**Background**

Film converters and packers move rolls by hand between pallets and machine shafts. The rolls weigh 20 to 60 kg. They need a floor-mounted pneumatic balancing arm with a gripper: air carries the weight, one operator guides the roll, and the gripper holds it by its core and turns it from upright to lying.

**Goals**

- Carry 60 kg. The largest roll is 300 mm across and 540 mm long, on a core of 76 mm bore and 10 mm wall.
- Raise an upright roll 550 mm off the floor, or 1,000 mm at sites with high stands. Pick rolls from pallets 150 mm high.
- Present a lying roll with its core 1.1 m above the floor.
- Reach 1.4 m from the machine's vertical axis at every working height, all round, with no limit on turning.
- Start a full roll up or down with less than 100 N at the handles.

**Constraints**

- Compressed air at 6 to 8 bar through a G1/2 connection is the only supply.
- If the air fails, the load stays up and gripped. The parked arm withstands 120 N sideways anywhere on the roll.
- The gripper lets go only when the roll stands on something.
- 100 mm stays free between the operator's controls and the roll (ISO 13854).
- The roof is clear to 4.0 m, and to 4.5 m at the high-stand sites.
- The machine weighs at most 550 kg without a roll, so that a small forklift can place it on its concrete floor.
- It works indoors, on two shifts.
- Volume is 120 a year. Manufacturing cost should stay near €9,000.
- The maker is a general builder of handling equipment. It machines, forms, cuts, welds and paints, and buys castings, mouldings, forgings, extrusions, gears, heat treatment and plating from regular suppliers.

**Design reasoning**

**A roll that hangs off to one side**

The load is 60 kg, or 589 N, but the difficulty is where it acts. The gripper enters the core from one end. When the roll lies level, its middle is 410 mm to the side of the tilt axis: 589 × 0.41 = 241 N m. A rope balancer would simply swing, so everything from the floor to the core has to be rigid.

A carriage on a vertical mast is rigid, but it takes about 3 kN m on its rollers. With the rollers 400 mm apart, each end is pressed with 7.5 kN, and 1% rolling resistance at both ends is already 150 N at the handles. The brief allows 100. I choose a parallelogram instead, because its bearings' friction acts only at the small radius of the pivots.

The main pivot stands 270 mm out and 2,770 mm up. Two links, 850 mm long and 235 mm apart, keep the elbow upright from 48° above level to 51° below. That gives 850 × (0.743 + 0.777) = 1,292 mm of travel. A 555 mm forearm turns under the elbow, 75 mm further out, and a long drop arm hangs from its tip. Reach to the drop arm is 1,750 mm with the arm level and 1,469 mm at the top.

With the long drop arm, an upright roll touches the floor when the main arm is nearly level, so it has only 610 mm of lift. For the high-stand sites I make the mast in two parts: a 140 × 6 square tube in a 150 × 4 sleeve, set up to 500 mm higher in steps of 50. One machine then serves both kinds of site.

All weights together tip the mast with about 3.5 kN m, which I estimate from the pieces' masses. That is only about 27 MPa in the plain upper tube and about 50 beside the opening for its hatch, so stiffness decides the size. At the highest setting the mast's bending lets the tool sag by about 8 mm.

**One pressure for every height**

The cylinder lies on the arm and pushes on the upright elbow, 80 mm above its pivot. Its lever and the load's lever both shorten nearly with the cosine of the lift angle, so one pressure nearly balances the arm everywhere.

The roll asks 589 × 0.85 = 500 N m and the empty arm about 840, together 1,340 N m. At an 80 mm lever, a single 160 mm piston at 8 bar gives 1,220 N m after 5% seal loss, which is too little. A 200 mm cylinder would be wider than the 160 mm arm. The stroke is only about 121 mm, so there is length to spare, and I put two 125 mm pistons on one rod. Their 23,740 mm² at 8 bar push with 19 kN and give 1,440 N m. At 6 bar they would give 1,080, so an air-driven intensifier and a 6 litre tank stand behind the mast.

A counterweight could carry the whole empty arm. That would take 840 / (9.81 × 0.47), about 180 kg more, and would break the 550 kg limit. With no counterweight the cylinder would need about 9 bar. Ten 20 mm plates, roughly 70 kg, keep it at 4.4 bar empty and 7.1 loaded. The arm also stays heavy at its tool end, so the cylinder only ever has to push.

The cylinder's thrust and a forearm swung sideways may put 22 kN on one upper pivot bearing, an estimate still to be tested. The 25 mm pin bends under it. I therefore use sealed spherical roller bearings there, with a static rating of 44 kN, and double-row ball bearings on the lower link.

**Three joints turned by hand**

Slew, elbow and swivel need no drive. Each turns on two taper roller bearings set back to back by a lock nut. The spindles are hollow for the air tubes and made of 42CrMo4. The slew spindle is 70 mm with a 34.5 mm bore: 3.5 kN m over 31,700 mm³ is 110 MPa. The elbow's 50 mm spindle sees about 89 MPa and the swivel's 40 mm one about 51. A rotary union under the slew spindle lets the arm go round without end.

Brakes that air applies would let go just when the air fails, so springs set mine and air releases them. A 1,340 N spring works through a 2.75:1 lever and clamps 3,700 N on two linings. With friction of 0.4, discs of 250, 200 and 160 mm hold about 330, 255 and 195 N m. The brief's 120 N at the far end of a lying roll, 2.49 m from the slew axis, asks 298 N m there. The elbow needs 155 and the swivel 88. One caliper design serves all three.

**Turning and gripping**

With the gripper's own weight, tilting a level roll takes about 268 N m. A quarter-turn vane actuator gives 350 N m at 6 bar and drives the shaft directly through a 22 mm square. Check valves flanged to its back hold any angle if a tube is lost.

The mandrel reaches 300 mm into the core, past the roll's middle at 270, so the middle of a lying roll doesn't hang beyond its support. A cone pulled by an 80 mm cylinder spreads three toothed jaws. If all air leaks away, a die spring still pulls with 840 N. On the 7° cone that should hold about 1,300 N, twice the load, and this is to be tested.

**Air that decides for itself**

All the logic is in air valves. A blocking valve sits on the lift cylinder itself, so no flexible tube carries the air that holds the load. To release, the operator holds a button and the cylinder bleeds slowly. A hanging roll keeps the pressure up; as long as the tool itself comes down on nothing, only when the roll stands does it fall below 2 bar and free the jaws. A load-sensing valve set to 4.6 bar would let go sooner, but a hanging 20 kg roll keeps up only 4.8. Those 0.2 bar are 0.02 × 23,740 × 80 / 850 = 45 N at the handles, so an operator who lifts while holding the button could drop the roll. At 2 bar he would have to lift with 0.28 × 23,740 × 80 / 850 = 626 N. The price is time, by estimate 6 s for a full roll on the floor and up to 12 s on a high stand, and 0.24 × 23,740 × 80 / 850 = 536 N of the arm's weight on the standing roll. Jaws that have closed on nothing open only when the mandrel is set down.

The lower buffer would deceive the pressure too. At the highest setting the arm comes down on it with a lying roll still 1,290 + 500 − 1,292 − 150 = 348 mm off the floor. A plunger valve on the lift cylinder's front cap therefore cuts off the load-sensing valve's air near the buffer. The sleeve beside the rod's eye presses it 5 mm before the end, which is about 5 × 850 / 80 = 53 mm at the roll. A roll that comes to stand within those 53 mm stays gripped; if the button is still held, the cylinder empties and the arm's whole 0.44 × 23,740 × 80 / 850 = 983 N rest on the roll. The largest roll, upright, stands on the floor 1,292 − 610 − 500 = 182 mm above the buffer even at that setting; one shorter than about 410 mm has to be let go on a pallet or a stand there.

The tubes that cross the lift pivots have a free loop or bow as slack, except the brake line, which slides in the arm's beam. An 8 mm branch and five 4 mm lines pass through the elbow and swivel spindles.

**Plate, tube and bar at 120 a year**

Castings for the head, elbow and arm would need patterns and would still have to be bored. At this volume and cost aim I use laser-cut plate and sawn tube, screwed or welded, and bore the pivots after welding so that distortion doesn't matter. The head's floor is faced first, and its pivots are bored parallel to that face. Spindles and pins are turned. Blocks with several bores are milled from aluminium bar. The handles are 304 tube, which needs no paint where hands rub. Bearings, cylinders, valves and actuator are bought.

The slew bearings, spindle and disc are built as a cartridge on the bench and dropped into the mast. The head, links, elbow, cylinder, forearm, drop arm and gripper follow. The counterweight slides on to the arm's tails as a closed pack. The rotary union comes out through a hatch in the back of the mast.

**Check against the brief**

- **Load:** met for tilt, with 350 N m against 268. Lift isn't shown: 1,440 N m against 1,340 leaves 7% on an estimate, and at the lower buffer the cylinder's lever falls 5.6% short of the cosine. The arm must be weighed, and ballast added if it is too heavy. The jaws' hold and the load on the pivot bearings are to be tested. The 74 mm mandrel enters the 76 mm core.
- **Upright lift:** met, 610 and 1,110 mm. The mandrel clears a roll standing up to about 300 mm off the floor, so 150 mm pallets are met. At the highest setting that is about 800 mm: the largest roll can't be left upright on a 1,000 mm stand, and the buyer must say whether it has to be.
- **Lying roll:** met; its core reaches 1,290 mm at the lowest setting.
- **Reach:** met, with endless slew; the least is 1,435 mm, with the arm at its lower buffer at the highest setting.
- **Roof:** met; the highest point is 3,515 mm, or 4,015 at the highest setting.
- **Starting force:** to be tested. Seal friction alone may take 80 N, which is the price of a large cylinder on a short lever. The lever's error may add up to 0.056 × 1,340 / 0.85 = 88 N, less what weights off the arm's line give back. That balance must be worked out, and the cylinder's eyes moved if the total passes 100 N.
- **Supply:** met, air only, through G1/2.
- **Air failure:** the valves, springs and brakes provide for it; to be tested.
- **Sideways push:** missed with worn linings, otherwise to be tested. By calculation the brakes hold 133 N at the worst place when new, but 133 × 11.25 / 13.5 = 111 N once wear has let the springs out by 2.25 mm. The linings must be renewed once the springs are out by 1.2 mm, which is 1.2 / 2.75 = 0.4 mm of wear on a brake's two linings together, or the slew disc enlarged. Their friction is assumed, and the air shut in at lift and tilt gives a little.
- **Release only when standing:** not met in one case, and otherwise to be tested. A hanging 20 kg roll leaves 626 N of margin at the handles, and the plunger valve keeps the jaws shut from about 53 mm above the lower buffer. Both must be tried with a 20 kg roll before any machine is released. So must the tilt's end stop with a lying roll: the actuator's 350 N m, less 27 for the gripper's weight, and the arm's weight on the roll press it with 350 − 27 + 536 × 0.41 = 543 N m, and with up to 350 − 27 + 983 × 0.41 = 726 N m if the button is held close above the lower buffer. The actuator's maker must confirm the stop for this, or the tilt needs a separate one. The case not met is a tool whose handles or yoke come down on a machine while the roll hangs free: the pressure then falls as if the roll stood, and the manual must warn of it. That doesn't close it: the release also needs a valve that senses the roll's own weight on the mandrel, which isn't in the model yet.
- **Hand gap:** met, 120 mm with a 300 mm roll.
- **Mass:** about 425 kg by estimate, to be weighed.
- **Two-shift life:** to be tested; the bearings are sealed for it, but fatigue at the spindles' fillets, pins and welds has still to be calculated.
- **Cost at 120 a year:** not costed; quotes must be set against the €9,000. Plate and tube, the common caliper and the single adjustable mast serve it.

design.py (build123d, millimetres) builds the pieces and their assembly, and ends with product, the parts list, where each made piece names the folder of its shop programs. Its other words: bodies: what moves as one, the first standing still; joins: how the copies of a body hold; joints: a tree, each at 0 in the pose drawn; stops: copies that meet at the end of a range; loops: pins that close a linkage; followers: pushed along until they touch; springs: their two ends; cables: drawn only; order: each copy with the way it comes from, and how far; show: about six seconds of the product at work; stands: false if it is held, hung or bolted down; mounted: what a wall, door or bench holds; bends: pressed aside as the other moves; carries: the load of its use; yearly: how many are made in a year; spec: the ratings, loads, sizes and flows of such a product; drives: what moves each axis; tools: tool points with their payload; tolerances: datums, sizes and fits that matter, by piece. Part 1 of 5:

FILE: design.py
"""Column-mounted pneumatic balancing manipulator with a tilting core gripper for rolls."""

import math
from collections import namedtuple

from build123d import *


# ---------------------------------------------------------------- Axes and pose
COLUMN_TURN = 20  # the column's faces against the arm
PIVOT_X, PIVOT_Z = 270, 2770  # main pivot, from the slew axis and the floor
PIVOT_GAP = 235  # between the two links of the parallelogram
ARM_LENGTH = 850
LIFT_POSE, LIFT_UP, LIFT_DOWN = 32, 48, -51  # above level; 1290 mm of lift between the buffers
CRANK = 80  # the cylinder's lever on the elbow
ELBOW_OUT = 75
FOREARM_LENGTH = 555
ELBOW_POSE, SWIVEL_POSE = -56, 63
SWING = 135  # of the elbow, to each side
TILT_SWING = 90
PAYLOAD = 60  # kg

# ---------------------------------------------------------------- Threads
PITCH = {4: 0.7, 5: 0.8, 6: 1, 8: 1.25, 10: 1.5, 12: 1.75, 16: 2}
TAP_DRILL = {4: 3.3, 5: 4.2, 6: 5, 8: 6.8, 10: 8.5, 12: 10.2, 16: 14}
CLEAR = {4: 4.5, 5: 5.5, 6: 6.6, 8: 9, 10: 11, 12: 13.5, 16: 17.5}
HOSE_HOLE, SMALL_HOSE_HOLE, RUBBER_TIGHT = 25, 16, 0.5
MAIN, BRANCH, TOOL_LINE, SIGNAL = 12, 8, 6, 4  # air tubes; the main's bore is 8
G_EIGHTH, G_THREE_EIGHTHS, G_HALF = 9.728, 16.662, 20.955  # ISO 228 pipe threads
PIPE_PITCH, PIPE_STUD = {G_EIGHTH: 0.907, G_THREE_EIGHTHS: 1.337, G_HALF: 1.814}, {G_EIGHTH: 7, G_THREE_EIGHTHS: 10, G_HALF: 12}
DOWEL_TIGHT = 0.02  # reamed under size
SLIP = 0.2  # play where pieces are fitted up for welding


def circle_of(pcd, count, start=0):
    return [(pcd / 2 * math.cos(a), pcd / 2 * math.sin(a)) for a in (math.radians(start + 360 * k / count) for k in range(count))]


def corners_of(x, y):
    return [(-x, -y), (x, -y), (x, y), (-x, y)]


def sin(angle):
    return math.sin(math.radians(angle))


def cos(angle):
    return math.cos(math.radians(angle))


# ---------------------------------------------------------------- Column
BASE, BASE_T = 480, 20
ANCHOR_SQUARE = 400  # eight M16 floor anchors
ANCHORS = [(x * ANCHOR_SQUARE / 2, y * ANCHOR_SQUARE / 2) for x in (-1, 0, 1) for y in (-1, 0, 1) if x or y]
RIB_LENGTH, RIB_HEIGHT, RIB_T, RIB_OFFSET = 155, 220, 8, 55
SLEEVE, SLEEVE_WALL, SLEEVE_TOP = 150, 4, 1115
COLUMN, COLUMN_WALL, COLUMN_TOP = 140, 6, 1870  # at its lowest setting the upper tube stands on the base plate
SLEEVE_SHIFT = (SLEEVE - COLUMN) / 2 - SLEEVE_WALL  # the screws draw the upper tube into the sleeve's corner
COLUMN_RISE, COLUMN_STEP = 500, 50  # it is set higher on site by its two rows of holes
SLEEVE_SCREW_Z, SLEEVE_SCREW_OFF = (1040, 1040 + COLUMN_STEP), -35
COLUMN_HOLE_Z = range(SLEEVE_SCREW_Z[0] - COLUMN_RISE, SLEEVE_SCREW_Z[1] + 1, COLUMN_STEP)
NUT_BAR_Z, NUT_BAR_LENGTH, PLUG_WELD, PLUG_WELD_Z = 520, 590, 12, (565, 815, 1065)
JACK_Z, JACK_X = 560, 45  # set screws in the back and right faces press its lower end into the same corner
NUT_BAR, PAD_T = 30, 10  # tapped bars and pads on the tubes' thin walls
FORK_SCREW_X, FORK_SCREW_Z = 43, 1790
FORK_T, FORK_WIDTH, FORK_Z, FORK_REACH, FORK_SLOT = 6, 110, 1670, 22, 55.5  # holds the rotary union's stator
TOP_PLATE, PLATE_T = 215, 12
HOUSING_SCREWS = [p for a, b in corners_of(80, 25) for p in ((a, b), (b, a))]
TANK_D, TANK_LENGTH, TANK_Z, TANK_FEET = 120, 600, 300, 640  # behind the column
TANK_SCREW_X, TANK_FOOT_W, TANK_PAD_Z = 52, 126, [TANK_Z + (TANK_LENGTH + s * TANK_FEET) / 2 for s in (-1, 1)]
TANK_SCREWS = [(x, z) for z in TANK_PAD_Z for x in (-TANK_SCREW_X, TANK_SCREW_X)]
DUMP_Z = 500  # the dump valve's socket, from the tank's lower end
SERVICE_Z, SERVICE_SCREWS, COLUMN_HOSE_X, COLUMN_HOSE_Z = 1175, [(-42, -38), (-14, -38)], -35, 1290  # 115 mm stay free under the filter's bowl
INTENSIFIER_Z, INTENSIFIER_LENGTH, INTENSIFIER_W, INTENSIFIER_FOOT_W, INTENSIFIER_SCREWS = 1470, 300, 98, 118, corners_of(52, 100)
HAND_HOLE, HAND_HOLE_Z, HATCH, HATCH_SCREWS = 100, 1690, 116, corners_of(46, 46)  # the rotary union is changed through the column's back

# ---------------------------------------------------------------- Upright spindles
# Two taper rollers back to back; z runs from the housing's face at the flange toward the lock nut.
# The nut (DIN 981) is locked by a tab washer (DIN 5406), whose tongue lies in a keyway of the spindle.
Spindle = namedtuple("Spindle", "bearing bore od width cone cup roller angle lean apex land seal pitch length hole fillet lock")
Lock = namedtuple("Lock", "size d height slot slot_depth ring tips thickness")
SLEW = Spindle("32014", 70, 110, 25, 25, 19, 9.4, 16.17, 14.67, -161.4, 80, 10, 2, 140, 34.5, 1.5, Lock(14, 92, 12, 8, 3.5, 85, 98, 1.5))
ELBOW = Spindle("30210", 50, 90, 21.75, 20, 17, 9.4, 16.0, 14.12, -128.0, 60, 8, 1.5, 140, 22, 1.5, Lock(10, 70, 11, 6, 2.5, 61, 74, 1.25))
SWIVEL = Spindle("32008", 40, 68, 19, 19, 14.5, 6.6, 13.86, 12.36, -114.3, 50, 8, 1.5, 142, 20, 1, Lock(8, 58, 9, 6, 2.5, 50, 62, 1.25))
SEAL_GAP, RING_PROUD, THREAD_PROUD, CUP_SHOULDER = 3, 4, 21, 6  # seal ring and thread stand proud of the housing, so that spanner and punch reach the nut
TABS, KEYWAY_PLAY, KEYWAY_PAST = 13, 1, 2
TIGHT, SLIDE, SEAT_TIGHT, RING_PLAY, LEAD_IN = 0.02, 0.02, 0.04, 0.06, 0.8  # m6 under the first cone, g6 under the one that the nut sets; P7 seats
SLEW_HOUSING, SLEW_FLANGE, SLEW_FLANGE_T = 125, 190, 14
SLEW_CONE, SLEW_CONE_TOP, SLEW_CONE_H, SLEW_PILOT, PILOT_H = 130, 108, 49, 50, 6
HEAD_SCREWS = circle_of(84, 8, 22.5)  # M12, class 10.9, at 110 N m: the joint opens at 7 kN m, twice the rated moment
DISC_SCREWS = circle_of(110, 4, 0)
UNION_THREAD = 36  # M36 x 1.5
PILOT = 40
ELBOW_FLANGE, ELBOW_FLANGE_T, ELBOW_FLANGE_SCREWS = 85, 25, circle_of(62, 6, 30)
SWIVEL_FLANGE, SWIVEL_FLANGE_T, SWIVEL_FLANGE_GAP = 136, 18, 7
SWIVEL_FLANGE_SCREWS = circle_of(116, 2, 45) + circle_of(116, 2, -15)  # driven from above, beside the brake plate

# ---------------------------------------------------------------- Brakes
# Floating calipers, set by a spring and released by air; they stand set. x runs outward from the middle of the linings, z from the mounting plate toward the disc.
# 1340 N of spring clamps 3700 N on linings at 2.2 MPa: 330 N m at the slew, 255 at the elbow and 195 at the swivel. Linings, lever and spring
SLEW_DISC, ELBOW_DISC, SWIVEL_DISC, DISC_T, DISC_GAP, DISC_PILOT = 250, 200, 160, 5.6, 28, 90  # ground from 6 mm plate
SWIVEL_DISC_SCREWS = circle_of(79, 8, 22.5)
LINING, LINING_W, LINING_T, LINING_IN, LINING_PLAY = 24, 70, 3, 13, 0.5
LEVER_W, LEVER_TAIL, LEVER_H, LEVER_PIVOT, LEVER_PUSH, LEVER_PIN, ROD_PIN, LEVER_EYE = 24, 14, 20, 24, 90, 10, 8, 10.03
LEVER_Z = DISC_GAP + DISC_T + LINING_T + LEVER_H / 2
BRAKE_STROKE = 2 * LINING_PLAY * (LEVER_PUSH - LEVER_PIVOT) / LEVER_PIVOT
BRAKE_W, BRAKE_THROAT, BRAKE_BACK, BRAKE_H, BRAKE_SLOT, BRAKE_SLOT_Z = 76, 15, 42, 57.5, 27, 34
BRAKE_STEP, BRAKE_END, BRAKE_FOOT, BRAKE_SHELF, BRAKE_TAB = 46, 128, -20, 14, 44
GUIDE, GUIDE_LENGTH, GUIDE_THREAD, GUIDE_HOLE, GUIDES = 12, 16, 16, 12.2, [(0, -24), (0, 24)]  # ISO 7379 shoulder screws
SPRING, SPRING_FITTED, SPRING_HOLE = 31, 50.5, 34  # ISO 10243, 32 x 64
BRAKE_CLEVIS, BRAKE_CLEVIS_SLOT, BRAKE_STUD, SPRING_TOP = 32, 16, 16, BRAKE_FOOT + SPRING_FITTED
BRAKE_CYLINDER, BRAKE_CYLINDER_H, BRAKE_ROD = 75.5, 54, 16  # ISO 21287, bore 63
BRAKE_CYLINDER_SCREWS = [(LEVER_PUSH + x, y) for x, y in corners_of(28.25, 28.25)]
SLEW_BRAKE_R, ELBOW_BRAKE_R, SWIVEL_BRAKE_R = (disc / 2 - LINING_IN for disc in (SLEW_DISC, ELBOW_DISC, SWIVEL_DISC))

# ---------------------------------------------------------------- Head
HEAD_Z = COLUMN_TOP + PLATE_T + DISC_GAP + DISC_T + SLEW_CONE_H
CHEEK_T, INSIDE = 10, 110  # head and elbow
HEAD_BACK, HEAD_FRONT, HEAD_HEEL, POST_BACK, POST_TOP = -75, 305, 105, 168, 715
HEAD_PIVOT = PIVOT_Z - HEAD_Z
UPPER_LUG, LOWER_LUG = 45, 53
WINDOW_X, WINDOW_Z, WINDOW_LENGTH = 45, 108, 158
FLOOR_T, FLOOR_STOCK, CHEEK_FOOT, WEB_T, WEB_IN = 24, 1, 2, 6, 6  # the floor stands proud of the cheeks; it is faced first, welded on a thick jig, and the pivots are bored from its face
FRONT_WEB, BACK_WEB, BRACE_WEB, STOP_WEB, STOP_WEB_T = 350, 65, 185, 70, 10  # between the cheeks
LID_LENGTH, LID_T, LID_FROM, LID_SCREWS = 170, 2, 12, (15, 155)  # over the slew screws
HEAD_CAP_T, HEAD_CAP_SCREW_Y = 3, 30
HEAD_HOSE_CLIPS, HEAD_HOSE_Y = [(250, 160, 0), (262, 690, 45)], 47.5  # x, z and lean; on the far cheek, clear of the link

# ---------------------------------------------------------------- Pivots
PIVOT, PIN, PIN_UNDER, PIN_THREAD, PIN_PLAY, PIN_CAP, PIN_CAP_T = 25, 30, 0.02, 20, 0.4, 38, 8  # the linkage's pins, and the cylinder's
BALL_OD, BALL_LIP, BALL_W, TILT_BALL_W = 62, 55, 25.4, 23.8  # double-row ball bearings 3305 and 3206
BALL_SEAT, BALL_SLIP = BALL_OD - 0.015, BALL_OD + 0.02  # M7 and G7
SPHERICAL_OD, SPHERICAL_LIP, SPHERICAL_SHOULDER, SPHERICAL_W = 52, 46, 30, 23  # the upper pivots' sealed spherical roller bearings BS2-2205
SPHERICAL_SEAT, SPHERICAL_SLIP = SPHERICAL_OD - 0.015, SPHERICAL_OD + 0.02  # M7 and G7
ARM_BOSS_T, PIN_PROUD = 5, 2  # an upper pin clamps its bearings against the near plate's boss, and its thick end floats in the far plate
HUB_OD, HUB_PLAY, SPACER_PLAY, END_FLOAT = 72, 0.4, 1, 0.6  # between the cheeks
HUB_RELIEF = 0.3  # the hub's near seat is so much deeper, so that the pin's clamp passes through the spacer and not the rollers
CAP_D, CAP_T, CAP_SCREWS = 105, 18, circle_of(86, 4, 45)

# ---------------------------------------------------------------- Main arm: x along it from the main pivot, z across
ARM_T, ARM_INSIDE, ARM_TOP, ARM_BELLY, ARM_TAIL, TAIL_UNDER = 10, 140, 30, -88, -545, -35
ARM_OUTSIDE = ARM_INSIDE + 2 * ARM_T
BEAM_H, BEAM_WALL, BEAM_FROM, BEAM_TO, BEAM_MITRE = 70, 6, 140, 735, 49
BEAM_Z = ARM_BELLY + BEAM_H / 2
ARM_SCREWS = [(156 + 174 * k, -38) for k in range(4)]  # they place the beam; its welds carry the load
ARM_HOSE_X = (590, 645)  # in the far side only
MAIN_BOW, LOOP_IN_BEAM = (490, -20), (730, -45, -45)  # the air lines bow across the beam, as slack for the lift
SADDLE_X, SADDLE_LENGTH, EAR_HALF, EYE_W, EYE_R = 125, 120, 45, 40, 27
CLEVIS_W, CLEVIS_SCREWS = 138, corners_of(41, 50)
CLEVIS_DOWEL, CLEVIS_DOWELS = 12, [(-41, 0), (41, 0)]  # they take the cylinder's thrust
EAR_GAP = EYE_W + 1
EAR_RISE = CRANK - ARM_TOP - PLATE_T
CYLINDER_CAP, CYLINDER_BACK, CYLINDER_FRONT, CYLINDER_CAP_T, CYLINDER_BARREL, CYLINDER_ROD = 136, 75, 600, 40, 132, 32
CYLINDER_BORE, CYLINDER_STROKE, PISTON, END_ROOM = 125, 130, 55, 4  # two pistons in tandem, 23740 mm2, with a flush middle head of 75 between their chambers
CHAMBER = CYLINDER_STROKE + PISTON
CHAMBERS = (CYLINDER_BACK + CYLINDER_CAP_T, CYLINDER_FRONT - CYLINDER_CAP_T - CHAMBER)
PIPE, PIPE_R, PIPE_TURN = 12, 72.5, 58  # carries the air from the front cap to the back of both pistons, on the far side
BOOSTER_SCREWS = [(CYLINDER_FRONT - CYLINDER_CAP_T / 2, y) for y in (-36, 36)]
BUFFER_VALVE_Y, BUFFER_VALVE_W, BUFFER_VALVE_T, BUFFER_VALVE_TOP = 38, 24, 22, 10  # on the front cap, in line with a rod sleeve
BUFFER_VALVE_SCREWS = [(BUFFER_VALVE_Y - 6, -16), (BUFFER_VALVE_Y + 6, -16)]


def rod_eye(angle):
    """The cylinder's length between its eyes, and its lean on the arm, at that lift angle."""
    along, across = ARM_LENGTH + CRANK * sin(angle) - SADDLE_X, CRANK * cos(angle) - CRANK
    return math.hypot(along, across), math.degrees(math.atan2(across, along))


# ---------------------------------------------------------------- Counterweight
WEIGHT = [(-595, -200), (-490, -200), (-275, 48), (-275, 75), (-595, 75)]
CASE_T, CASE_SIDE_T, CASE_NOTCH, BALLAST_T = 5, 8, 118, 20
CASE_W = ARM_OUTSIDE + 2 * (BALLAST_T + CASE_SIDE_T)
WEIGHT_STUDS, STUD_LENGTH = [(-540, -135), (-460, -90)], 250  # they hold the pack and its cover together, on the far side
WEIGHT_SCREWS, WEIGHT_SLEEVE, WEIGHT_SLEEVE_LENGTH = [(-515, -2), (-380, -2)], 25, 172  # through sleeves they clamp the near tail to the tapped plate
TAIL_PLAY, SEAT_PLAY = 3, 0.5  # the pack slides on to the tails by its notched plates
STOP_X, BUFFER_H = -540, 20  # the upper buffer meets the case's floor

# ---------------------------------------------------------------- Levelling link
LINK, LINK_WALL, LINK_TAIL, LINK_NOSE, LINK_BOSS, LINK_BUFFER_X = 60, 4, -112, 35, 45, 75  # the lower buffer meets the beam
BOSS_LENGTH, BOSS_NECK = 107, 4
LINK_STACK = BOSS_LENGTH + 2 * BALL_W
TRIM, TRIM_R, TRIM_T = (-212, -32), 62, 8

# ---------------------------------------------------------------- Elbow: from its upper pivot
ELBOW_WIDTH, BLOCK_Z, ROD_LUG = 2 * ELBOW_OUT, -492, 33
ELBOW_POSTS, POST_D, POST_THREAD = [(54, -5), (77, -138), (102, -264)], 20, 18
BLOCK_SCREWS = [(x, z) for x in (-58, 58) for z in (20, 114)]
BLOCK_DOWEL, BLOCK_DOWELS = 12, [(x, 67) for x in (-58, 58)]  # flush with the cheeks; they carry the forearm's moment
NIPPLE_Z, ELBOW_HOSE = 88, (110, -315)
LOOP_CROWN, LOOP_AT_POST = (10, -30, -60), (56, 25, -135)  # the air lines' slack for the lift lies between the cheeks
BRAKE_PLATE_SCREWS, DOWEL, BRAKE_PLATE_DOWELS = corners_of(40, 45), 10, [(-60, 0), (60, 0)]  # the dowels take the stop's blow
DOG_R, DOG, DOG_PROUD, ELBOW_STOP_R, DOG_SLEEVE, SLEEVE_LENGTH, SMALL_BUFFER = 60, 20, 22, 66, 40, 24, 20  # a dog on the forearm meets two sleeved posts
ELBOW_STOP_LENGTH = PLATE_T + DISC_GAP - 2
ELBOW_STOP_TURN = SWING + math.degrees(math.acos((DOG_R ** 2 + ELBOW_STOP_R ** 2 - (DOG + DOG_SLEEVE) ** 2 / 4) / (2 * DOG_R * ELBOW_STOP_R)))
ELBOW_STOPS = [(ELBOW_STOP_R * cos(ELBOW_STOP_TURN), s * ELBOW_STOP_R * sin(ELBOW_STOP_TURN)) for s in (1, -1)]

# ---------------------------------------------------------------- Forearm: from its centre line on the elbow axis
FOREARM_W, FOREARM_H, FOREARM_WALL = 60, 80, 6
ROOT_HUB, ROOT_BORE, ROOT_TOP, ROOT_BOTTOM, ROOT_LID = 100, 82, 67, -82, 16
TIP_HUB, TIP_BOTTOM, FOREARM_HOSE_X = 90, -48, 440
STOP_POST = 30  # in front of the hub; it carries the swivel's brake, and meets a buffer on either side of the forearm
STOP_POST_H = SWIVEL_FLANGE_T + SWIVEL_FLANGE_GAP + SWIVEL.length - DISC_GAP
STOP_POST_AT = FOREARM_W / 2 + SMALL_BUFFER + STOP_POST / 2
STOP_POST_R = STOP_POST_AT / sin(180 - SWING)

# ---------------------------------------------------------------- Drop arm: from the top of the cabinet, the operator at -y
DROP_TUBE, DROP_WALL, DROP_END = 70, 5, -1030
LOWER_TUBE, LOWER_WALL, LOWER_FROM, TOOL_FACE, SPIGOT_H = 60, 5, -950, -1278, 6
CABINET_W, CABINET_FRONT, CABINET_BACK, CABINET_H, CABINET_LIP = 140, -112, 58, 537, 3
COVER_T, COVER_BEND, COVER_GAP, POST_W, POST_T, PANEL_T = 1.5, 2, 20, 50, 5, 5
COVER_SCREW_X, COVER_SCREW_Z = 18, (30, CABINET_H / 2, CABINET_H - 30)
HOOD_T, HOOD_H, HOOD_LENGTH, HOOD_SCREW_X, HOOD_SCREW_Y = 2, 40, 100, 55, -40  # the black band round the top plate
VENTS, VENT_PITCH, VENT_LENGTH, VENT_W, VENT_X = 14, 36, 22, 7, 54
PANEL_FRONT = CABINET_FRONT + COVER_T + POST_T
VALVE_Y, TERMINAL_Z, TERMINAL_H = -72, -510, 150
REGULATOR_Z, KNOB, GAUGE, GAUGE_RISE = (-100, -240), 24, 40, 50  # loaded and empty; their knobs and gauges look through the right cover
TERMINAL_SCREWS = [(VALVE_Y + y, TERMINAL_Z + z) for y, z in ((-18, 10), (18, TERMINAL_H - 10))]
REGULATOR_SCREWS = [(VALVE_Y + s * 18, z + s * 18) for z in REGULATOR_Z for s in (-1, 1)]
TUBE_HOSE_Z, SIGNAL_HOLE, SWIVEL_HOSE_HOLE = (-110, -430, -470), (28, -76), (35, -100)
COLLAR, COLLAR_H, LUG_T, LUG_R, LUG_REACH, LUG_SCREWS = 80, 30, 10, 48, -280, (-180, -260)
TOOL_FLANGE, TOOL_SCREWS = 120, corners_of(45, 45)  # four M12 and a 60 mm spigot

# ---------------------------------------------------------------- Handles and button boxes
HANDLE, HANDLE_WALL, HANDLE_LENGTH, HANDLE_X, HANDLE_FOOT = 28, 3, 935, 225, -1460
HANDLE_Y = -435  # a hand's 100 mm (ISO 13854) stays between the boxes and a tilted roll of up to 340 mm
CORE_HOLE, CORE_HOLE_Z, CORE_HOLE_LEAN = 14, (-715, -1195), 45  # the lower box's tubes run inside the right handle
CROSSBAR, CROSSBAR_WALL, CROSSBAR_Z, TEE, TEE_H, TEE_BORE = 22, 4, (-665, -990), 38, 40, 28.2
CROSSBAR_HALF = HANDLE_X - 14.5
STAY_W, STAY_T, STAY_FROM, STAY_CLIP_Y, TIE_X = 40, 8, -160, -350, 100
BOX_BAR, BOX_BAR_T, BOX_DEPTH, BOX_X, BOX_Y, BOX_HOSE_Y, BOX_ARM_T = 40, 12, 72, -62, -3, 8, 8  # from the right handle
BOX_COVER, BOX_BACK, BOX_GROOVE = 50, 35, 26  # the cover laps a grooved back, in which the tubes lie
BUTTON_PITCH, BUTTON_HOLE, BUTTON_DEPTH, BOX_END = 36, 22.3, 30, 26  # 22 mm panel holes
UPPER_BOX, UPPER_BOX_Z, LOWER_BOX, LOWER_BOX_Z = 4, -945, 3, -1398
BOX_FRONT, BOX_BAR_Y = BOX_Y - BOX_DEPTH / 2, BOX_Y + (BOX_DEPTH - BOX_BAR_T) / 2
BOX_SCREW_Y = BOX_FRONT + (BOX_COVER + BOX_DEPTH - BOX_BACK) / 2
BOX_ARM_SCREWS = [(BOX_X + x, BOX_BAR_Y) for x in (-11, 11)]

# ---------------------------------------------------------------- Tool: from the tilt axis, which runs along y
TILT_DROP = 156
GRIP_LOOP, FEELER_LOOP, FEELER_BOW = (-60, -40, 95), (-65, -65, 100), (-70, -50, 25)  # the air lines' slack for the tilt; the last from the gripper's axis
YOKE_BAR, YOKE_BAR_T, YOKE_BORE, LEG_W, LEG_SCREW_Y = 180, 25, 60.4, 60, 16
HOUSING_W, HOUSING_H, HOUSING_FRONT, HOUSING_BACK, HOUSING_LIP = 130, 90, -57, -5, 4
SOLE_W, SOLE_FRONT, SOLE_SCREWS = 216, -55, [(x, y - 30) for x, y in corners_of(54, 13)]
ACTUATOR_SCREWS, ACTUATOR_PAD, ACTUATOR_END, SQUARE, SQUARE_SHANK = corners_of(33, 33), 86, 185, 22, 21.95  # behind the housing
HOLDING_VALVE_Z, HOLDING_VALVE_W, HOLDING_VALVE_H, HOLDING_VALVE_T, REDUCER_T = 50, 56, 40, 22, 20  # two valve plates on the actuator's back
HOLDING_VALVE_BACK = ACTUATOR_END + REDUCER_T + HOLDING_VALVE_T
HOLDING_VALVE_SCREWS = [(x, HOLDING_VALVE_Z) for x in (-22, 22)]
SHAFT_FLANGE, SHAFT_FLANGE_T, SHAFT_FRONT, SHAFT_SQUARE, SHAFT_END, SHAFT_SCREWS = 76, 10, -70, 0, 24, circle_of(56, 6, 0)
CLIP_GROOVE, CLIP_SLOT = 28.6, 1.6  # DIN 471, 30 x 1.5
GRIP_W, GRIP_DEPTH, GRIP_H, GRIP_TOP = 130, 100, 70, -45
GRIP_Y = SHAFT_FRONT - PLATE_T - GRIP_DEPTH / 2
GRIP_SCREW_X, GRIP_SCREW_SINK = (-52, -22, 22, 52), 20
GRIP_DOWELS = [(-50, -60), (50, -60)]  # they carry the tilting torque
GRIP_CYLINDER, GRIP_CYLINDER_H, GRIP_CYLINDER_SCREWS, GRIP_ROD_OUT = 96, 90, corners_of(36, 36), 19
FLANGE_D, FLANGE_T, FLANGE_RECESS, FLANGE_SCREWS = 150, 22, 8, corners_of(39, 39)  # recess and screws
FLANGE_Z = GRIP_TOP - GRIP_H - FLANGE_T
CORE, CORE_WALL, ROLL_D, ROLL_LENGTH, ROLL_TOP = 76, 10, 300, 540, -140  # 3 inch core
FEELER_X, PLUNGER = -(CORE + CORE_WALL) / 2, 6  # the feeler's plunger passes the flange, and bears on the end of the core
FEELER_END, FEELER_W, FEELER_H, FEELER_SLOT, FEELER_SLOT_H, FEELER_SCREWS = -88, 16, 22, 18, 28, [(-53, 0), (-62, 0)]  # it lies on the flange, in a slot of the block
MANDREL, MANDREL_BORE, MANDREL_END, MANDREL_SCREWS = 74, 45, -440, circle_of(62, 6, 30)
NOSE, NOSE_LENGTH, WAIST, WAIST_Z, WAIST_RAMP = 54, 28, 64, (-305, -165), 15  # between its two lands the waist lets it enter a leaning roll
JAW_Z, JAW_LENGTH, JAW_T, JAW_PLAY, TOOTH_PITCH, TOOTH_H = -400, 80, 11.6, 0.1, 5, 1.5  # ground from 12 mm plate
JAW_TIP = math.sqrt(CORE ** 2 - JAW_T ** 2) / 2  # the teeth meet the core at their corners
BAND_Z, BAND_SEAT, BAND_NOTCH, BAND_NOTCH_W = (15, 65), 30, 32.5, 10
CONE_D, CONE_ANGLE, CONE_LENGTH, CONE_LAND, CONE_Z, GRIP_RELEASE = 44.5, 7, 100, 10, -405, 15
CONE_SLOPE = math.tan(math.radians(CONE_ANGLE))
DRAWBAR, DRAWBAR_NECK, DRAWBAR_THREAD, FLATS, FLATS_LENGTH, FLATS_Z = 22, 18, 18, 19, 18, -140  # the flats lie below the block
DRAWBAR_LENGTH = GRIP_TOP - GRIP_ROD_OUT - CONE_Z - CONE_LENGTH
# A die spring (ISO 10243, 40 x 152) draws the cone in with 840 N, and 1260 N released. With no air at all the jaws press with 3300 N, and hold 1300
GRIP_SPRING, GRIP_SPRING_WALL, GRIP_SPRING_FITTED, SPRING_BORE, SPRING_STEP, SEAT_T, SEAT_SLIP = 39, 9, 122, 48, -287, 6, 0.4
GRIP_SPRING_Z = (SPRING_STEP + SEAT_T, SPRING_STEP + SEAT_T + GRIP_SPRING_FITTED)
DRAWBAR_SHOULDER = GRIP_SPRING_Z[1] + SEAT_T - CONE_Z - CONE_LENGTH

# ================================================================ Modelling helpers
LOW, HIGH = (Align.CENTER, Align.CENTER, Align.MIN), (Align.CENTER, Align.CENTER, Align.MAX)
CUT = Mode.SUBTRACT
TO_FRONT, TO_BACK, TO_LEFT, TO_RIGHT, FLIP = Rot(90, 0, 0), Rot(-90, 0, 0), Rot(0, -90, 0), Rot(0, 90, 0), Rot(180, 0, 0)


def at(points, z=0, facing=Rot()):
    return [Pos(x, y, z) * facing for x, y in points]


def holes(points, d):
    with Locations(*points):
        Circle(d / 2, mode=CUT)


def drill(places, d, depth):
    """Holes from faces; each place looks out of its face."""
    with Locations(*places):
        Cylinder(d / 2, depth, align=HIGH, mode=CUT)


def tap(places, size, depth):
    """Blind metric threads, drilled three pitches deeper."""
    drill(places, size, depth)
    drill(places, TAP_DRILL[size], depth + 3 * PITCH[size])


def half_section(*points):
    """A turned outline through (diameter, z) or (diameter, z, chamfer)."""
    spots, line = [Vector(p[0] / 2, 0, p[1]) for p in points], []
    for k, (point, spot) in enumerate(zip(points, spots)):
        neighbours = spots[k - 1], spots[(k + 1) % len(spots)]
        line += [spot + (n - spot).normalized() * point[2] for n in neighbours] if len(point) > 2 else [spot]
    return Face(Wire.make_polygon(line))


def belt(*wheels):
    """The outline that is taut round circles (x, y, r), anticlockwise; a negative r is a hollow curve."""
    runs = []
    for (x0, y0, r0), (x1, y1, r1) in zip(wheels, wheels[1:] + wheels[:1]):
        out = math.atan2(y1 - y0, x1 - x0) - math.acos((r0 - r1) / math.hypot(x1 - x0, y1 - y0))
        normal = Vector(math.cos(out), math.sin(out))
        runs.append((Vector(x0, y0) + normal * r0, Vector(x1, y1) + normal * r1))
    edges = []
    for (a, b), (c, _) in zip(runs, runs[1:] + runs[:1]):
        edges.append(Edge.make_line(a, b))
        if (c - b).length > 1e-6:
            edges.append(Edge.make_tangent_arc(b, b - a, c))
    return Face(Wire(edges))


def folded(line, thickness, radius):
    """The section of a strip bent along a middle line."""
    with BuildSketch() as section:
        with BuildLine():
            FilletPolyline(*line, radius=radius + thickness / 2)
        trace(line_width=thickness)
    return section.sketch


def box_tube(w, h, wall):
    RectangleRounded(w, h, 2 * wall)
    RectangleRounded(w - 2 * wall, h - 2 * wall, wall, mode=CUT)


def round_tube(d, wall, length):
    with BuildPart() as tube:
        with BuildSketch():
            Circle(d / 2)
            Circle(d / 2 - wall, mode=CUT)
        extrude(amount=length)
    return tube.part


def spanner_flats(z, across, length):
    with Locations((-across, 0, z), (across, 0, z)):
        Box(across, 2 * across, length, mode=CUT)


def bush(d, bore, length, edge=0.4):
    with BuildPart() as ring:
        revolve(half_section((bore, 0, edge), (d, 0, edge), (d, length, edge), (bore, length, edge)), Axis.Z)
    return ring.part


def flat(length, width, thickness):
    with BuildPart() as strip:
        Box(length, width, thickness, align=(Align.MIN, Align.CENTER, Align.MIN))
    return strip.part


# ================================================================ Column
def make_base_plate():
    with BuildPart() as plate:
        with BuildSketch():
            RectangleRounded(BASE, BASE, 30)
            holes(ANCHORS, 18)
            holes([(0, 0)], 20)  # vents and drains the column
        extrude(amount=BASE_T)
    return plate.part


def make_base_rib():
    snipe, toe = 8, 12
    with BuildPart() as rib:
        with BuildSketch():
            with BuildLine():
                Polyline((toe, RIB_HEIGHT), (0, RIB_HEIGHT), (0, snipe), (snipe, 0), (RIB_LENGTH, 0), (RIB_LENGTH, toe))
                RadiusArc((RIB_LENGTH, toe), (toe, RIB_HEIGHT), 260)
            make_face()
        extrude(amount=RIB_T)
    return rib.part


def sleeve_screws(half, heights, shift=0):
    return [place for z in heights for place in (Pos(SLEEVE_SCREW_OFF + shift, -half, z) * TO_FRONT, Pos(-half, SLEEVE_SCREW_OFF + shift, z) * TO_LEFT)]


def jacks(half):
    """The middle of the sleeve's back and right face, at the jack screws."""
    return [Pos(0, half, JACK_Z) * TO_BACK, Rot(0, 0, -90) * Pos(0, half, JACK_Z) * TO_BACK]


JACK_HOLES = [(-JACK_X, 0), (JACK_X, 0)]


def make_column_sleeve():
    with BuildPart() as sleeve:
        with BuildSketch(Plane.XY.offset(BASE_T)):
            box_tube(SLEEVE, SLEEVE, SLEEVE_WALL)
        extrude(amount=SLEEVE_TOP - BASE_T)
        drill(sleeve_screws(SLEEVE / 2, SLEEVE_SCREW_Z, -SLEEVE_SHIFT), CLEAR[10], SLEEVE_WALL)
        drill([jack * place for jack in jacks(SLEEVE / 2) for place in at(JACK_HOLES)], CLEAR[10], SLEEVE_WALL)
    return sleeve.part


def pad(spots, thread):
    with BuildPart() as bar:
        with BuildSketch():
            RectangleRounded(TANK_FOOT_W, NUT_BAR, 3)
            holes(spots, thread)
        extrude(amount=PAD_T)
    return bar.part


def make_tank_pad():
    return pad([(-TANK_SCREW_X, 0), (TANK_SCREW_X, 0)], 8)


def make_jack_pad():
    return pad(JACK_HOLES, 10)


HATCH_PLACE = Pos(0, COLUMN / 2, HAND_HOLE_Z) * TO_BACK
COLUMN_HOSE = Pos(COLUMN_HOSE_X, COLUMN / 2, COLUMN_HOSE_Z) * TO_BACK


def make_column_tube():
    with BuildPart() as tube:
        with BuildSketch(Plane.XY.offset(BASE_T)):
            box_tube(COLUMN, COLUMN, COLUMN_WALL)
        extrude(amount=COLUMN_TOP - BASE_T)
        drill(sleeve_screws(COLUMN / 2, COLUMN_HOLE_Z), CLEAR[10], COLUMN_WALL)
        drill(sleeve_screws(COLUMN / 2, PLUG_WELD_Z), PLUG_WELD, COLUMN_WALL)
        drill([Pos(x, -COLUMN / 2, FORK_SCREW_Z) * TO_FRONT for x in (-FORK_SCREW_X, FORK_SCREW_X)], CLEAR[6], COLUMN_WALL)
        drill([Pos(x, COLUMN / 2, SERVICE_Z + z) * TO_BACK for x, z in SERVICE_SCREWS], 6, COLUMN_WALL)
        drill([Pos(x, COLUMN / 2, INTENSIFIER_Z + z) * TO_BACK for x, z in INTENSIFIER_SCREWS], 6, COLUMN_WALL)
        drill([COLUMN_HOSE], HOSE_HOLE, COLUMN_WALL)
        drill([HATCH_PLACE], HAND_HOLE, COLUMN_WALL)
        drill([HATCH_PLACE * place for place in at(HATCH_SCREWS)], 6, COLUMN_WALL)
    return tube.part


def make_column_nut_bar():
    """Lies inside the upper tube, and is plug-welded through its wall."""
    with BuildPart() as bar:
        add(flat(NUT_BAR_LENGTH, NUT_BAR, PAD_T))
        drill([Pos(z - NUT_BAR_Z, 0, PAD_T) for z in COLUMN_HOLE_Z], 10, PAD_T)
    return bar.part


def make_column_hatch():
    with BuildPart() as hatch:
        with BuildSketch():
            RectangleRounded(HATCH, HATCH, 10)
            holes(HATCH_SCREWS, CLEAR[6])
        extrude(amount=LID_T)
    return hatch.part


FORK_BACK = COLUMN_WALL + FORK_T / 2 - COLUMN / 2
FORK_LINE = [(FORK_BACK, FORK_SCREW_Z + 13), (FORK_BACK, FORK_Z), (FORK_REACH, FORK_Z)]


def make_union_fork():
    """Its section lies in XY, and z runs across the column."""
    with BuildPart() as fork:
        extrude(folded(FORK_LINE, FORK_T, FORK_T), FORK_WIDTH / 2, both=True)
        with BuildSketch(Plane.YZ.offset(FORK_BACK)):  # room for the bearing housing
            with Locations((FORK_SCREW_Z, 0)):
                RectangleRounded(100, 64, 8)
        extrude(amount=FORK_T, both=True, mode=CUT)
        drill([Pos(FORK_BACK - FORK_T / 2, FORK_SCREW_Z, z) * TO_LEFT for z in (-FORK_SCREW_X, FORK_SCREW_X)], 6, FORK_T)
        with BuildSketch(Plane.XZ.offset(-FORK_Z)):
            RectangleRounded(76, FORK_SLOT, 3)
        extrude(amount=FORK_T, both=True, mode=CUT)
    return fork.part


def brake_tab(radius, start=0):
    """In a plate's sketch: the tab along x that carries a brake."""
    with Locations((start, 0)):
        RectangleRounded(radius + BRAKE_TAB - start, BRAKE_W, 6, align=(Align.MIN, Align.CENTER))
    with Locations((radius, 0)):
        holes(GUIDES, GUIDE_HOLE)


def make_column_top_plate():
    with BuildPart() as plate:
        with BuildSketch():
            Circle(TOP_PLATE / 2)
            brake_tab(SLEW_BRAKE_R)
            holes([(0, 0)], SLEW_HOUSING)
            holes(HOUSING_SCREWS, 8)
        extrude(amount=PLATE_T)
    return plate.part


# ================================================================ Upright spindles
def cone_back(j):
    return j.seal + SEAL_GAP


def cup_back(j):
    return cone_back(j) + j.width


def spindle_end(j):
    return j.length + THREAD_PROUD


def shank(j):
    """From the seal's land over the first cone's seat to the lock nut's thread, and back down the hose bore."""
    seat, journal, step = j.bore + TIGHT, j.bore - SLIDE, cone_back(j) + j.cone
    return [(j.land, cone_back(j), 1), (seat, cone_back(j)), (seat, step), (journal, step + 1), (journal, spindle_end(j), 1.5), (j.hole, spindle_end(j))]


def shoulder_edge(spindle, j):
    """Where the first cone's seat meets its shoulder."""
    return spindle.edges().filter_by(GeomType.CIRCLE).filter_by(lambda e: abs(e.arc_center.Z - cone_back(j)) < 0.01).sort_by(SortBy.RADIUS)[0]


def keyway_of(j):
    """Its width, its floor's radius, and the centre of its round end."""
    return j.lock.slot + KEYWAY_PLAY, j.bore / 2 - j.lock.slot_depth - KEYWAY_PLAY, j.length + RING_PROUD - KEYWAY_PAST


def keyway(j):
    width, floor, end = keyway_of(j)
    with BuildSketch(Plane.YZ.offset(floor)) as slot:
        with Locations((0, spindle_end(j))):
            SlotCenterToCenter(2 * (spindle_end(j) - end), width, rotation=90)
    return slot.sketch


def seats(j):
    """A housing's bore, from the nut's end down."""
    seat, clear, upper = j.od - SEAT_TIGHT, j.od - 2 * CUP_SHOULDER, j.length - cup_back(j)
    return [(seat, j.length, LEAD_IN), (seat, upper), (clear, upper), (clear, cup_back(j)), (seat, cup_back(j)), (seat, 0, LEAD_IN)]


def make_slew_housing():
    body = SLEW_HOUSING - 0.6
    with BuildPart() as housing:
        revolve(half_section((SLEW_FLANGE, 0, 1), (SLEW_FLANGE, SLEW_FLANGE_T, 1), (body, SLEW_FLANGE_T), (body, SLEW.length, 1), *seats(SLEW)), Axis.Z)
        drill(at(HOUSING_SCREWS, SLEW_FLANGE_T), CLEAR[8], SLEW_FLANGE_T)
    return housing.part


SLEW_DISC_FACE = SLEW_FLANGE_T - DISC_GAP - DISC_T
SLEW_HEAD_FACE = SLEW_DISC_FACE - SLEW_CONE_H
UNION_DEPTH = 20


def make_slew_spindle():
    disc, head, top = SLEW_DISC_FACE, SLEW_HEAD_FACE, SLEW_HEAD_FACE - PILOT_H
    with BuildPart() as spindle:
        revolve(half_section((SLEW.hole, top), (SLEW_PILOT - SLIP, top, 1), (SLEW_PILOT - SLIP, head), (SLEW_CONE_TOP, head), (SLEW_CONE, disc - 8), (SLEW_CONE, disc, 0.5),
                             (DISC_PILOT - 0.3, disc), (DISC_PILOT - 0.3, disc + DISC_T, 0.5), (SLEW.land, disc + DISC_T), *shank(SLEW)), Axis.Z)
        fillet(shoulder_edge(spindle, SLEW), SLEW.fillet)
        extrude(keyway(SLEW), SLEW.bore / 2, mode=CUT)
        drill([Pos(0, 0, spindle_end(SLEW))], UNION_THREAD, UNION_DEPTH)
        tap(at(HEAD_SCREWS, head, FLIP), 12, 25)
        tap(at(DISC_SCREWS, disc), 8, 17)
    return spindle.part


ELBOW_DISC_FACE = -PLATE_T - DISC_GAP


def make_elbow_spindle():
    face, back, end = ELBOW_DISC_FACE, ELBOW_DISC_FACE + ELBOW_FLANGE_T, ELBOW_DISC_FACE - DISC_T - PILOT_H
    with BuildPart() as spindle:
        revolve(half_section((ELBOW.hole, end), (PILOT - 0.05, end, 1), (PILOT - 0.05, face), (ELBOW_FLANGE, face, 0.5), (ELBOW_FLANGE, back, 1), (ELBOW.land, back), *shank(ELBOW)), Axis.Z)
        fillet(shoulder_edge(spindle, ELBOW), ELBOW.fillet)
        extrude(keyway(ELBOW), ELBOW.bore / 2, mode=CUT)
        tap(at(ELBOW_FLANGE_SCREWS, face, FLIP), 10, 16)
    return spindle.part


SWIVEL_FACE = -SWIVEL_FLANGE_GAP - SWIVEL_FLANGE_T


def make_swivel_spindle():
    face, back, end = SWIVEL_FACE, -SWIVEL_FLANGE_GAP, SWIVEL_FACE - PILOT_H
    with BuildPart() as spindle:
        revolve(half_section((SWIVEL.hole, end), (PILOT - 0.05, end, 1), (PILOT - 0.05, face), (SWIVEL_FLANGE, face, 0.5), (SWIVEL_FLANGE, back, 1), (SWIVEL.land, back), *shank(SWIVEL)), Axis.Z)
        fillet(shoulder_edge(spindle, SWIVEL), SWIVEL.fillet)
        extrude(keyway(SWIVEL), SWIVEL.bore / 2, mode=CUT)
        drill(at(SWIVEL_FLANGE_SCREWS, back), CLEAR[10], SWIVEL_FLANGE_T)
    return spindle.part


def seal_ring(j):
    return bush(j.land, j.bore + RING_PLAY, cone_back(j) + RING_PROUD, 0.8)


def make_slew_seal_ring():
    return seal_ring(SLEW)


def make_elbow_seal_ring():
    return seal_ring(ELBOW)


def make_swivel_seal_ring():
    return seal_ring(SWIVEL)


# ================================================================ Brakes
def make_slew_brake_disc():
    with BuildPart() as disc:
        with BuildSketch():
            Circle(SLEW_DISC / 2)
            holes([(0, 0)], DISC_PILOT)
            holes(DISC_SCREWS, CLEAR[8])
            with Locations(Rot(0, 0, COLUMN_TURN)):
                holes(HOUSING_SCREWS, 16)  # the housing's screws go in through these
        extrude(amount=DISC_T)
    return disc.part


def make_elbow_brake_disc():
    with BuildPart() as disc:
        with BuildSketch():
            Circle(ELBOW_DISC / 2)
            holes([(0, 0)], PILOT + 0.3)
            holes(ELBOW_FLANGE_SCREWS, CLEAR[10])
            holes([(DOG_R, 0)], DOG + 2)
        extrude(amount=DISC_T)
    return disc.part


def make_swivel_brake_disc():
    with BuildPart() as disc:
        with BuildSketch():
            Circle(SWIVEL_DISC / 2)
            holes([(0, 0)], SWIVEL.od)
            holes(SWIVEL_DISC_SCREWS, CLEAR[5])
        extrude(amount=DISC_T)
    return disc.part


def make_swivel_brake_plate():
    """Welded on the stop post; x runs out from the swivel's axis."""
    with BuildPart() as plate:
        with BuildSketch():
            brake_tab(SWIVEL_BRAKE_R, TIP_HUB / 2 + 5)
            holes([(STOP_POST_R, 0)], STOP_POST + SLIP)
        extrude(amount=PLATE_T)
    return plate.part


ANVIL_H = DISC_GAP - LINING_T


def make_brake_body():
    with BuildPart() as body:
        with BuildSketch(Plane.XZ):
            Polygon((-LINING_IN, LINING_PLAY), (BRAKE_STEP, LINING_PLAY), (BRAKE_STEP, BRAKE_FOOT), (BRAKE_END, BRAKE_FOOT), (BRAKE_END, BRAKE_SHELF), (BRAKE_BACK, BRAKE_SHELF),
                    (BRAKE_BACK, BRAKE_H), (BRAKE_THROAT, BRAKE_H), (BRAKE_THROAT, ANVIL_H), (-LINING_IN, ANVIL_H), align=None)
        extrude(amount=BRAKE_W / 2, both=True)
        with Locations((BRAKE_THROAT, 0, BRAKE_SLOT_Z)):
            Box(BRAKE_BACK, BRAKE_SLOT, BRAKE_H, align=(Align.MIN, Align.CENTER, Align.MIN), mode=CUT)
        drill([Pos(LEVER_PIVOT, -BRAKE_W / 2, LEVER_Z) * TO_FRONT], LEVER_PIN - DOWEL_TIGHT, BRAKE_W)
        drill([Pos(LEVER_PUSH, 0, BRAKE_SHELF)], SPRING_HOLE, BRAKE_SHELF - BRAKE_FOOT)
        drill(at(GUIDES, LINING_PLAY, FLIP), 10, ANVIL_H - LINING_PLAY)
        tap(at(BRAKE_CYLINDER_SCREWS, BRAKE_FOOT, FLIP), 6, 14)
    return body.part


def make_brake_lever():
    """Its wide head carries a lining, which lies flat on the disc when the brake is set."""
    side = [(-LINING_IN, LINING_W / 2 + 1), (LINING_IN, LINING_W / 2 + 1), (LINING_IN, LEVER_W / 2), (BRAKE_BACK, LEVER_W / 2), (LEVER_PUSH - BRAKE_CLEVIS / 2 - 4, LEVER_TAIL / 2), (LEVER_PUSH + 10, LEVER_TAIL / 2)]
    with BuildPart() as lever:
        with BuildSketch() as plan:
            Polygon(*[(x, -y) for x, y in side], *side[::-1], align=None)
            fillet(plan.vertices(), 2.5)
        extrude(amount=LEVER_H)
        drill([Pos(LEVER_PIVOT, -LEVER_W / 2, LEVER_H / 2) * TO_FRONT], LEVER_EYE, LEVER_W)
        drill([Pos(LEVER_PUSH, -LEVER_TAIL / 2, LEVER_H / 2) * TO_FRONT], ROD_PIN + 0.2, LEVER_TAIL)
    return lever.part


STUD_RELIEF, STUD_RELIEF_W = 7.7, 3.15


def make_brake_clevis():
    """Screwed into the cylinder's rod; the spring bears under its head."""
    top, end = LEVER_Z + LEVER_H / 2, SPRING_TOP - BRAKE_STUD
    with BuildPart() as clevis:
        revolve(half_section((0, end), (10, end, 1), (10, SPRING_TOP - STUD_RELIEF_W), (STUD_RELIEF, SPRING_TOP - STUD_RELIEF_W), (STUD_RELIEF, SPRING_TOP),
                             (BRAKE_CLEVIS, SPRING_TOP, 0.5), (BRAKE_CLEVIS, top, 1), (0, top)), Axis.Z)
        with Locations((0, 0, BRAKE_SLOT_Z + 1)):
            Box(BRAKE_CLEVIS, BRAKE_CLEVIS_SLOT, BRAKE_H, align=LOW, mode=CUT)
        drill([Pos(0, -BRAKE_CLEVIS / 2, LEVER_Z) * TO_FRONT], ROD_PIN - DOWEL_TIGHT, BRAKE_CLEVIS)
    return clevis.part


# ================================================================ Head
HEAD_KNEE = HEAD_HEEL + (POST_BACK - HEAD_BACK) * sin(LIFT_UP) / cos(LIFT_UP)  # the slope lies along the lowered counterweight
HEAD_SLOPE = Pos(HEAD_BACK, 0, HEAD_HEEL) * Rot(0, -LIFT_UP, 0)

def make_head_cheek():
    lower = (PIVOT_X, HEAD_PIVOT - PIVOT_GAP)
    with BuildPart() as cheek:
        with BuildSketch() as side:
            Polygon((HEAD_BACK, CHEEK_FOOT), (HEAD_FRONT, CHEEK_FOOT), (HEAD_FRONT, HEAD_PIVOT), (PIVOT_X - 36, HEAD_PIVOT + 24), (POST_BACK, POST_TOP), (POST_BACK, HEAD_KNEE), (HEAD_BACK, HEAD_HEEL), align=None)
            fillet([v for v in side.vertices() if v.X < POST_BACK + 1 and v.Y > HEAD_HEEL - 1], 20)
            with Locations((PIVOT_X, HEAD_PIVOT)):
                Circle(UPPER_LUG)
            with Locations(lower):
                Circle(LOWER_LUG)
                holes(CAP_SCREWS, 6)
            holes([(PIVOT_X, HEAD_PIVOT)], SPHERICAL_SLIP)
            holes([lower], BALL_SLIP)
        extrude(amount=CHEEK_T)
        with BuildSketch() as window:
            far = WINDOW_X + WINDOW_LENGTH
            Polygon((WINDOW_X, WINDOW_Z), (far, WINDOW_Z), (far, WINDOW_Z + WINDOW_LENGTH * sin(LIFT_UP) / cos(LIFT_UP)), align=None)
            fillet(window.vertices(), 10)
        extrude(amount=CHEEK_T, mode=CUT)
        tap([Pos(0, 0, CHEEK_T / 2) * TO_BACK * HEAD_SLOPE * Pos(LID_FROM + s, 0, 0) for s in LID_SCREWS], 4, 10)
    return cheek.part


def make_head_floor():
    with BuildPart() as floor:
        with Locations((HEAD_BACK, 0, 0)):
            Box(HEAD_FRONT - HEAD_BACK, INSIDE, FLOOR_T, align=(Align.MIN, Align.CENTER, Align.MIN))
        drill([Pos(0, 0, FLOOR_T)], SLEW_PILOT, FLOOR_T)
        drill(at(HEAD_SCREWS, FLOOR_T), CLEAR[12], FLOOR_T)
        tap([Pos(HEAD_FRONT, y, FLOOR_T / 2) * TO_RIGHT for y in (-HEAD_CAP_SCREW_Y, HEAD_CAP_SCREW_Y)], 6, 12)
    return floor.part


def make_front_web():
    return flat(FRONT_WEB, INSIDE, WEB_T)


def make_back_web():
    return flat(BACK_WEB, INSIDE, WEB_T)


def make_brace_web():
    return flat(BRACE_WEB, INSIDE, WEB_T)


def make_stop_web():
    with BuildPart() as web:
        with BuildSketch():
            Rectangle(STOP_WEB, INSIDE)
            holes([(0, 0)], 8)
        extrude(amount=STOP_WEB_T)
    return web.part


LID_HOLES = [(s, y * (INSIDE + CHEEK_T) / 2) for s in LID_SCREWS for y in (-1, 1)]


def make_head_lid():
    with BuildPart() as lid:
        with BuildSketch():
            RectangleRounded(LID_LENGTH, INSIDE + 2 * CHEEK_T, 3, align=(Align.MIN, Align.CENTER))
            holes(LID_HOLES, CLEAR[4])
        extrude(amount=LID_T)
    return lid.part


def make_head_cap():
    with BuildPart() as cap:
        with BuildSketch():
            RectangleRounded(INSIDE + 2 * CHEEK_T, WINDOW_Z, 4, align=(Align.CENTER, Align.MIN))
            holes([(y, FLOOR_T / 2) for y in (-HEAD_CAP_SCREW_Y, HEAD_CAP_SCREW_Y)], CLEAR[6])
        extrude(amount=HEAD_CAP_T)
    return cap.part


# ================================================================ Pivots
def pin(d, stack):
    """Shorter than what it passes through, so that its caps clamp the stack."""
    half = (stack - PIN_PLAY) / 2
    with BuildPart() as bar:
        revolve(half_section((0, -half), (d - PIN_UNDER, -half, 1), (d - PIN_UNDER, half, 1), (0, half)), Axis.Z)
        tap([Pos(0, 0, half), Pos(0, 0, -half) * FLIP], 10, PIN_THREAD)
    return bar.part


PIVOT_NEAR, PIVOT_SHOULDER, PIVOT_FAR = ARM_OUTSIDE / 2 - PIN_PLAY, -INSIDE / 2 - CHEEK_T, -ARM_OUTSIDE / 2 - PIN_PROUD


def make_pivot_pin():
    """z runs toward the near side."""
    thin, thick = PIVOT - PIN_UNDER, PIN - PIN_UNDER
    with BuildPart() as bar:
        revolve(half_section((0, PIVOT_FAR), (thick, PIVOT_FAR, 1), (thick, PIVOT_SHOULDER, 0.3), (thin, PIVOT_SHOULDER), (thin, PIVOT_NEAR, 1.5), (0, PIVOT_NEAR)), Axis.Z)
        tap([Pos(0, 0, PIVOT_NEAR), Pos(0, 0, PIVOT_FAR) * FLIP], 10, PIN_THREAD)
    return bar.part


def make_link_pin():
    return pin(PIVOT, LINK_STACK)


def make_rod_pin():
    return pin(PIN, INSIDE + 2 * CHEEK_T)


def make_clevis_pin():
    return pin(PIN, EAR_GAP + 2 * PLATE_T)


SINK = 2.24  # ISO 10642 head, in diameters


def make_pin_cap():
    cone = (10 * SINK - CLEAR[10]) / 2
    with BuildPart() as cap:
        revolve(half_section((CLEAR[10], 0), (PIN_CAP, 0, 0.4), (PIN_CAP, PIN_CAP_T, 1.5), (10 * SINK, PIN_CAP_T), (CLEAR[10], PIN_CAP_T - cone)), Axis.Z)
    return cap.part


def make_arm_boss():
    """Welded inside the near plate; it bears on the inner ring only."""
    return round_tube(SPHERICAL_SHOULDER, (SPHERICAL_SHOULDER - PIVOT) / 2, ARM_BOSS_T)


SPACER_LENGTH = INSIDE + 2 * CHEEK_T - 2 * SPHERICAL_W
ROD_SLEEVE_LENGTH = (INSIDE - EAR_GAP) / 2


def necked(d, bore, length, end, neck):
    """A sleeve whose ends are turned down to bear on two inner rings."""
    with BuildPart() as sleeve:
        revolve(half_section((bore, 0, 1), (end, 0, 0.4), (end, neck), (d, neck, 1), (d, length - neck, 1), (end, length - neck), (end, length, 0.4), (bore, length, 1)), Axis.Z)
    return sleeve.part


def make_inner_spacer():
    """Its body centres it in the hub until the pin is in."""
    return necked(SPHERICAL_LIP - SPACER_PLAY, PIVOT + 0.2, SPACER_LENGTH, SPHERICAL_SHOULDER, BOSS_NECK)


def make_rod_sleeve():
    return bush(PIN_CAP, PIN + 0.2, ROD_SLEEVE_LENGTH)


def make_pivot_hub():
    """Lies between the cheeks; each bearing sits half in a cheek and half in the hub."""
    half, near, far = (INSIDE - HUB_PLAY) / 2, SPACER_LENGTH / 2 - HUB_RELIEF, -SPACER_LENGTH / 2
    with BuildPart() as hub:
        revolve(half_section((HUB_OD, -half, 0.5), (HUB_OD, half, 0.5), (SPHERICAL_SEAT, half, 0.5), (SPHERICAL_SEAT, near), (SPHERICAL_LIP, near),
                             (SPHERICAL_LIP, far), (SPHERICAL_SEAT, far), (SPHERICAL_SEAT, -half, 0.5)), Axis.Z)
    return hub.part


def make_bearing_cap():
    seat = (LINK_STACK - INSIDE) / 2 - CHEEK_T + END_FLOAT
    with BuildPart() as cap:
        revolve(half_section((CAP_D, 0, 0.5), (CAP_D, CAP_T, 1.5), (BALL_LIP, CAP_T, 0.5), (BALL_LIP, seat), (BALL_SLIP, seat), (BALL_SLIP, 0, 0.5)), Axis.Z)
        drill(at(CAP_SCREWS, CAP_T), CLEAR[6], CAP_T)
    return cap.part


# ================================================================ Main arm
def arm_plate(far):
    with BuildPart() as plate:
        with BuildSketch():
            add(belt((ARM_TAIL + 10, TAIL_UNDER + 10, 10), (-40, TAIL_UNDER - 200, -200), (175, ARM_BELLY + 40, 40), (685, ARM_BELLY + 40, 40), (ARM_LENGTH, 0, ARM_TOP), (ARM_TAIL + 10, ARM_TOP - 10, 10)))
            Circle(UPPER_LUG)
            holes([(0, 0), (ARM_LENGTH, 0)], PIN if far else PIVOT)
            holes(ARM_SCREWS, CLEAR[6])
            holes(WEIGHT_SCREWS, WEIGHT_SLEEVE + 1 if far else CLEAR[16])
            if far:
                holes([(x, BEAM_Z) for x in ARM_HOSE_X], HOSE_HOLE)
        extrude(amount=ARM_T)
    return plate.part


def make_near_arm_plate():
    return arm_plate(False)


def make_far_arm_plate():
    return arm_plate(True)


def make_arm_beam():
    lean = BEAM_H / 2 * sin(BEAM_MITRE) / cos(BEAM_MITRE)
    with BuildPart() as beam:
        with BuildSketch(Plane.YZ):
            box_tube(ARM_INSIDE, BEAM_H, BEAM_WALL)
        extrude(amount=ARM_LENGTH)
        with BuildSketch(Plane.XZ):  # mitred to clear head and elbow
            Polygon((BEAM_FROM + 2 * lean, -BEAM_H), (BEAM_TO - 2 * lean, -BEAM_H), (BEAM_TO + 2 * lean, BEAM_H), (BEAM_FROM - 2 * lean, BEAM_H), align=None)
        extrude(amount=ARM_INSIDE, both=True, mode=Mode.INTERSECT)
        drill([place for x, z in ARM_SCREWS for place in sides(x, z - BEAM_Z, ARM_INSIDE / 2)], 6, BEAM_WALL)
        drill([Pos(x, ARM_INSIDE / 2, 0) * TO_BACK for x in ARM_HOSE_X], HOSE_HOLE, BEAM_WALL)
    return beam.part
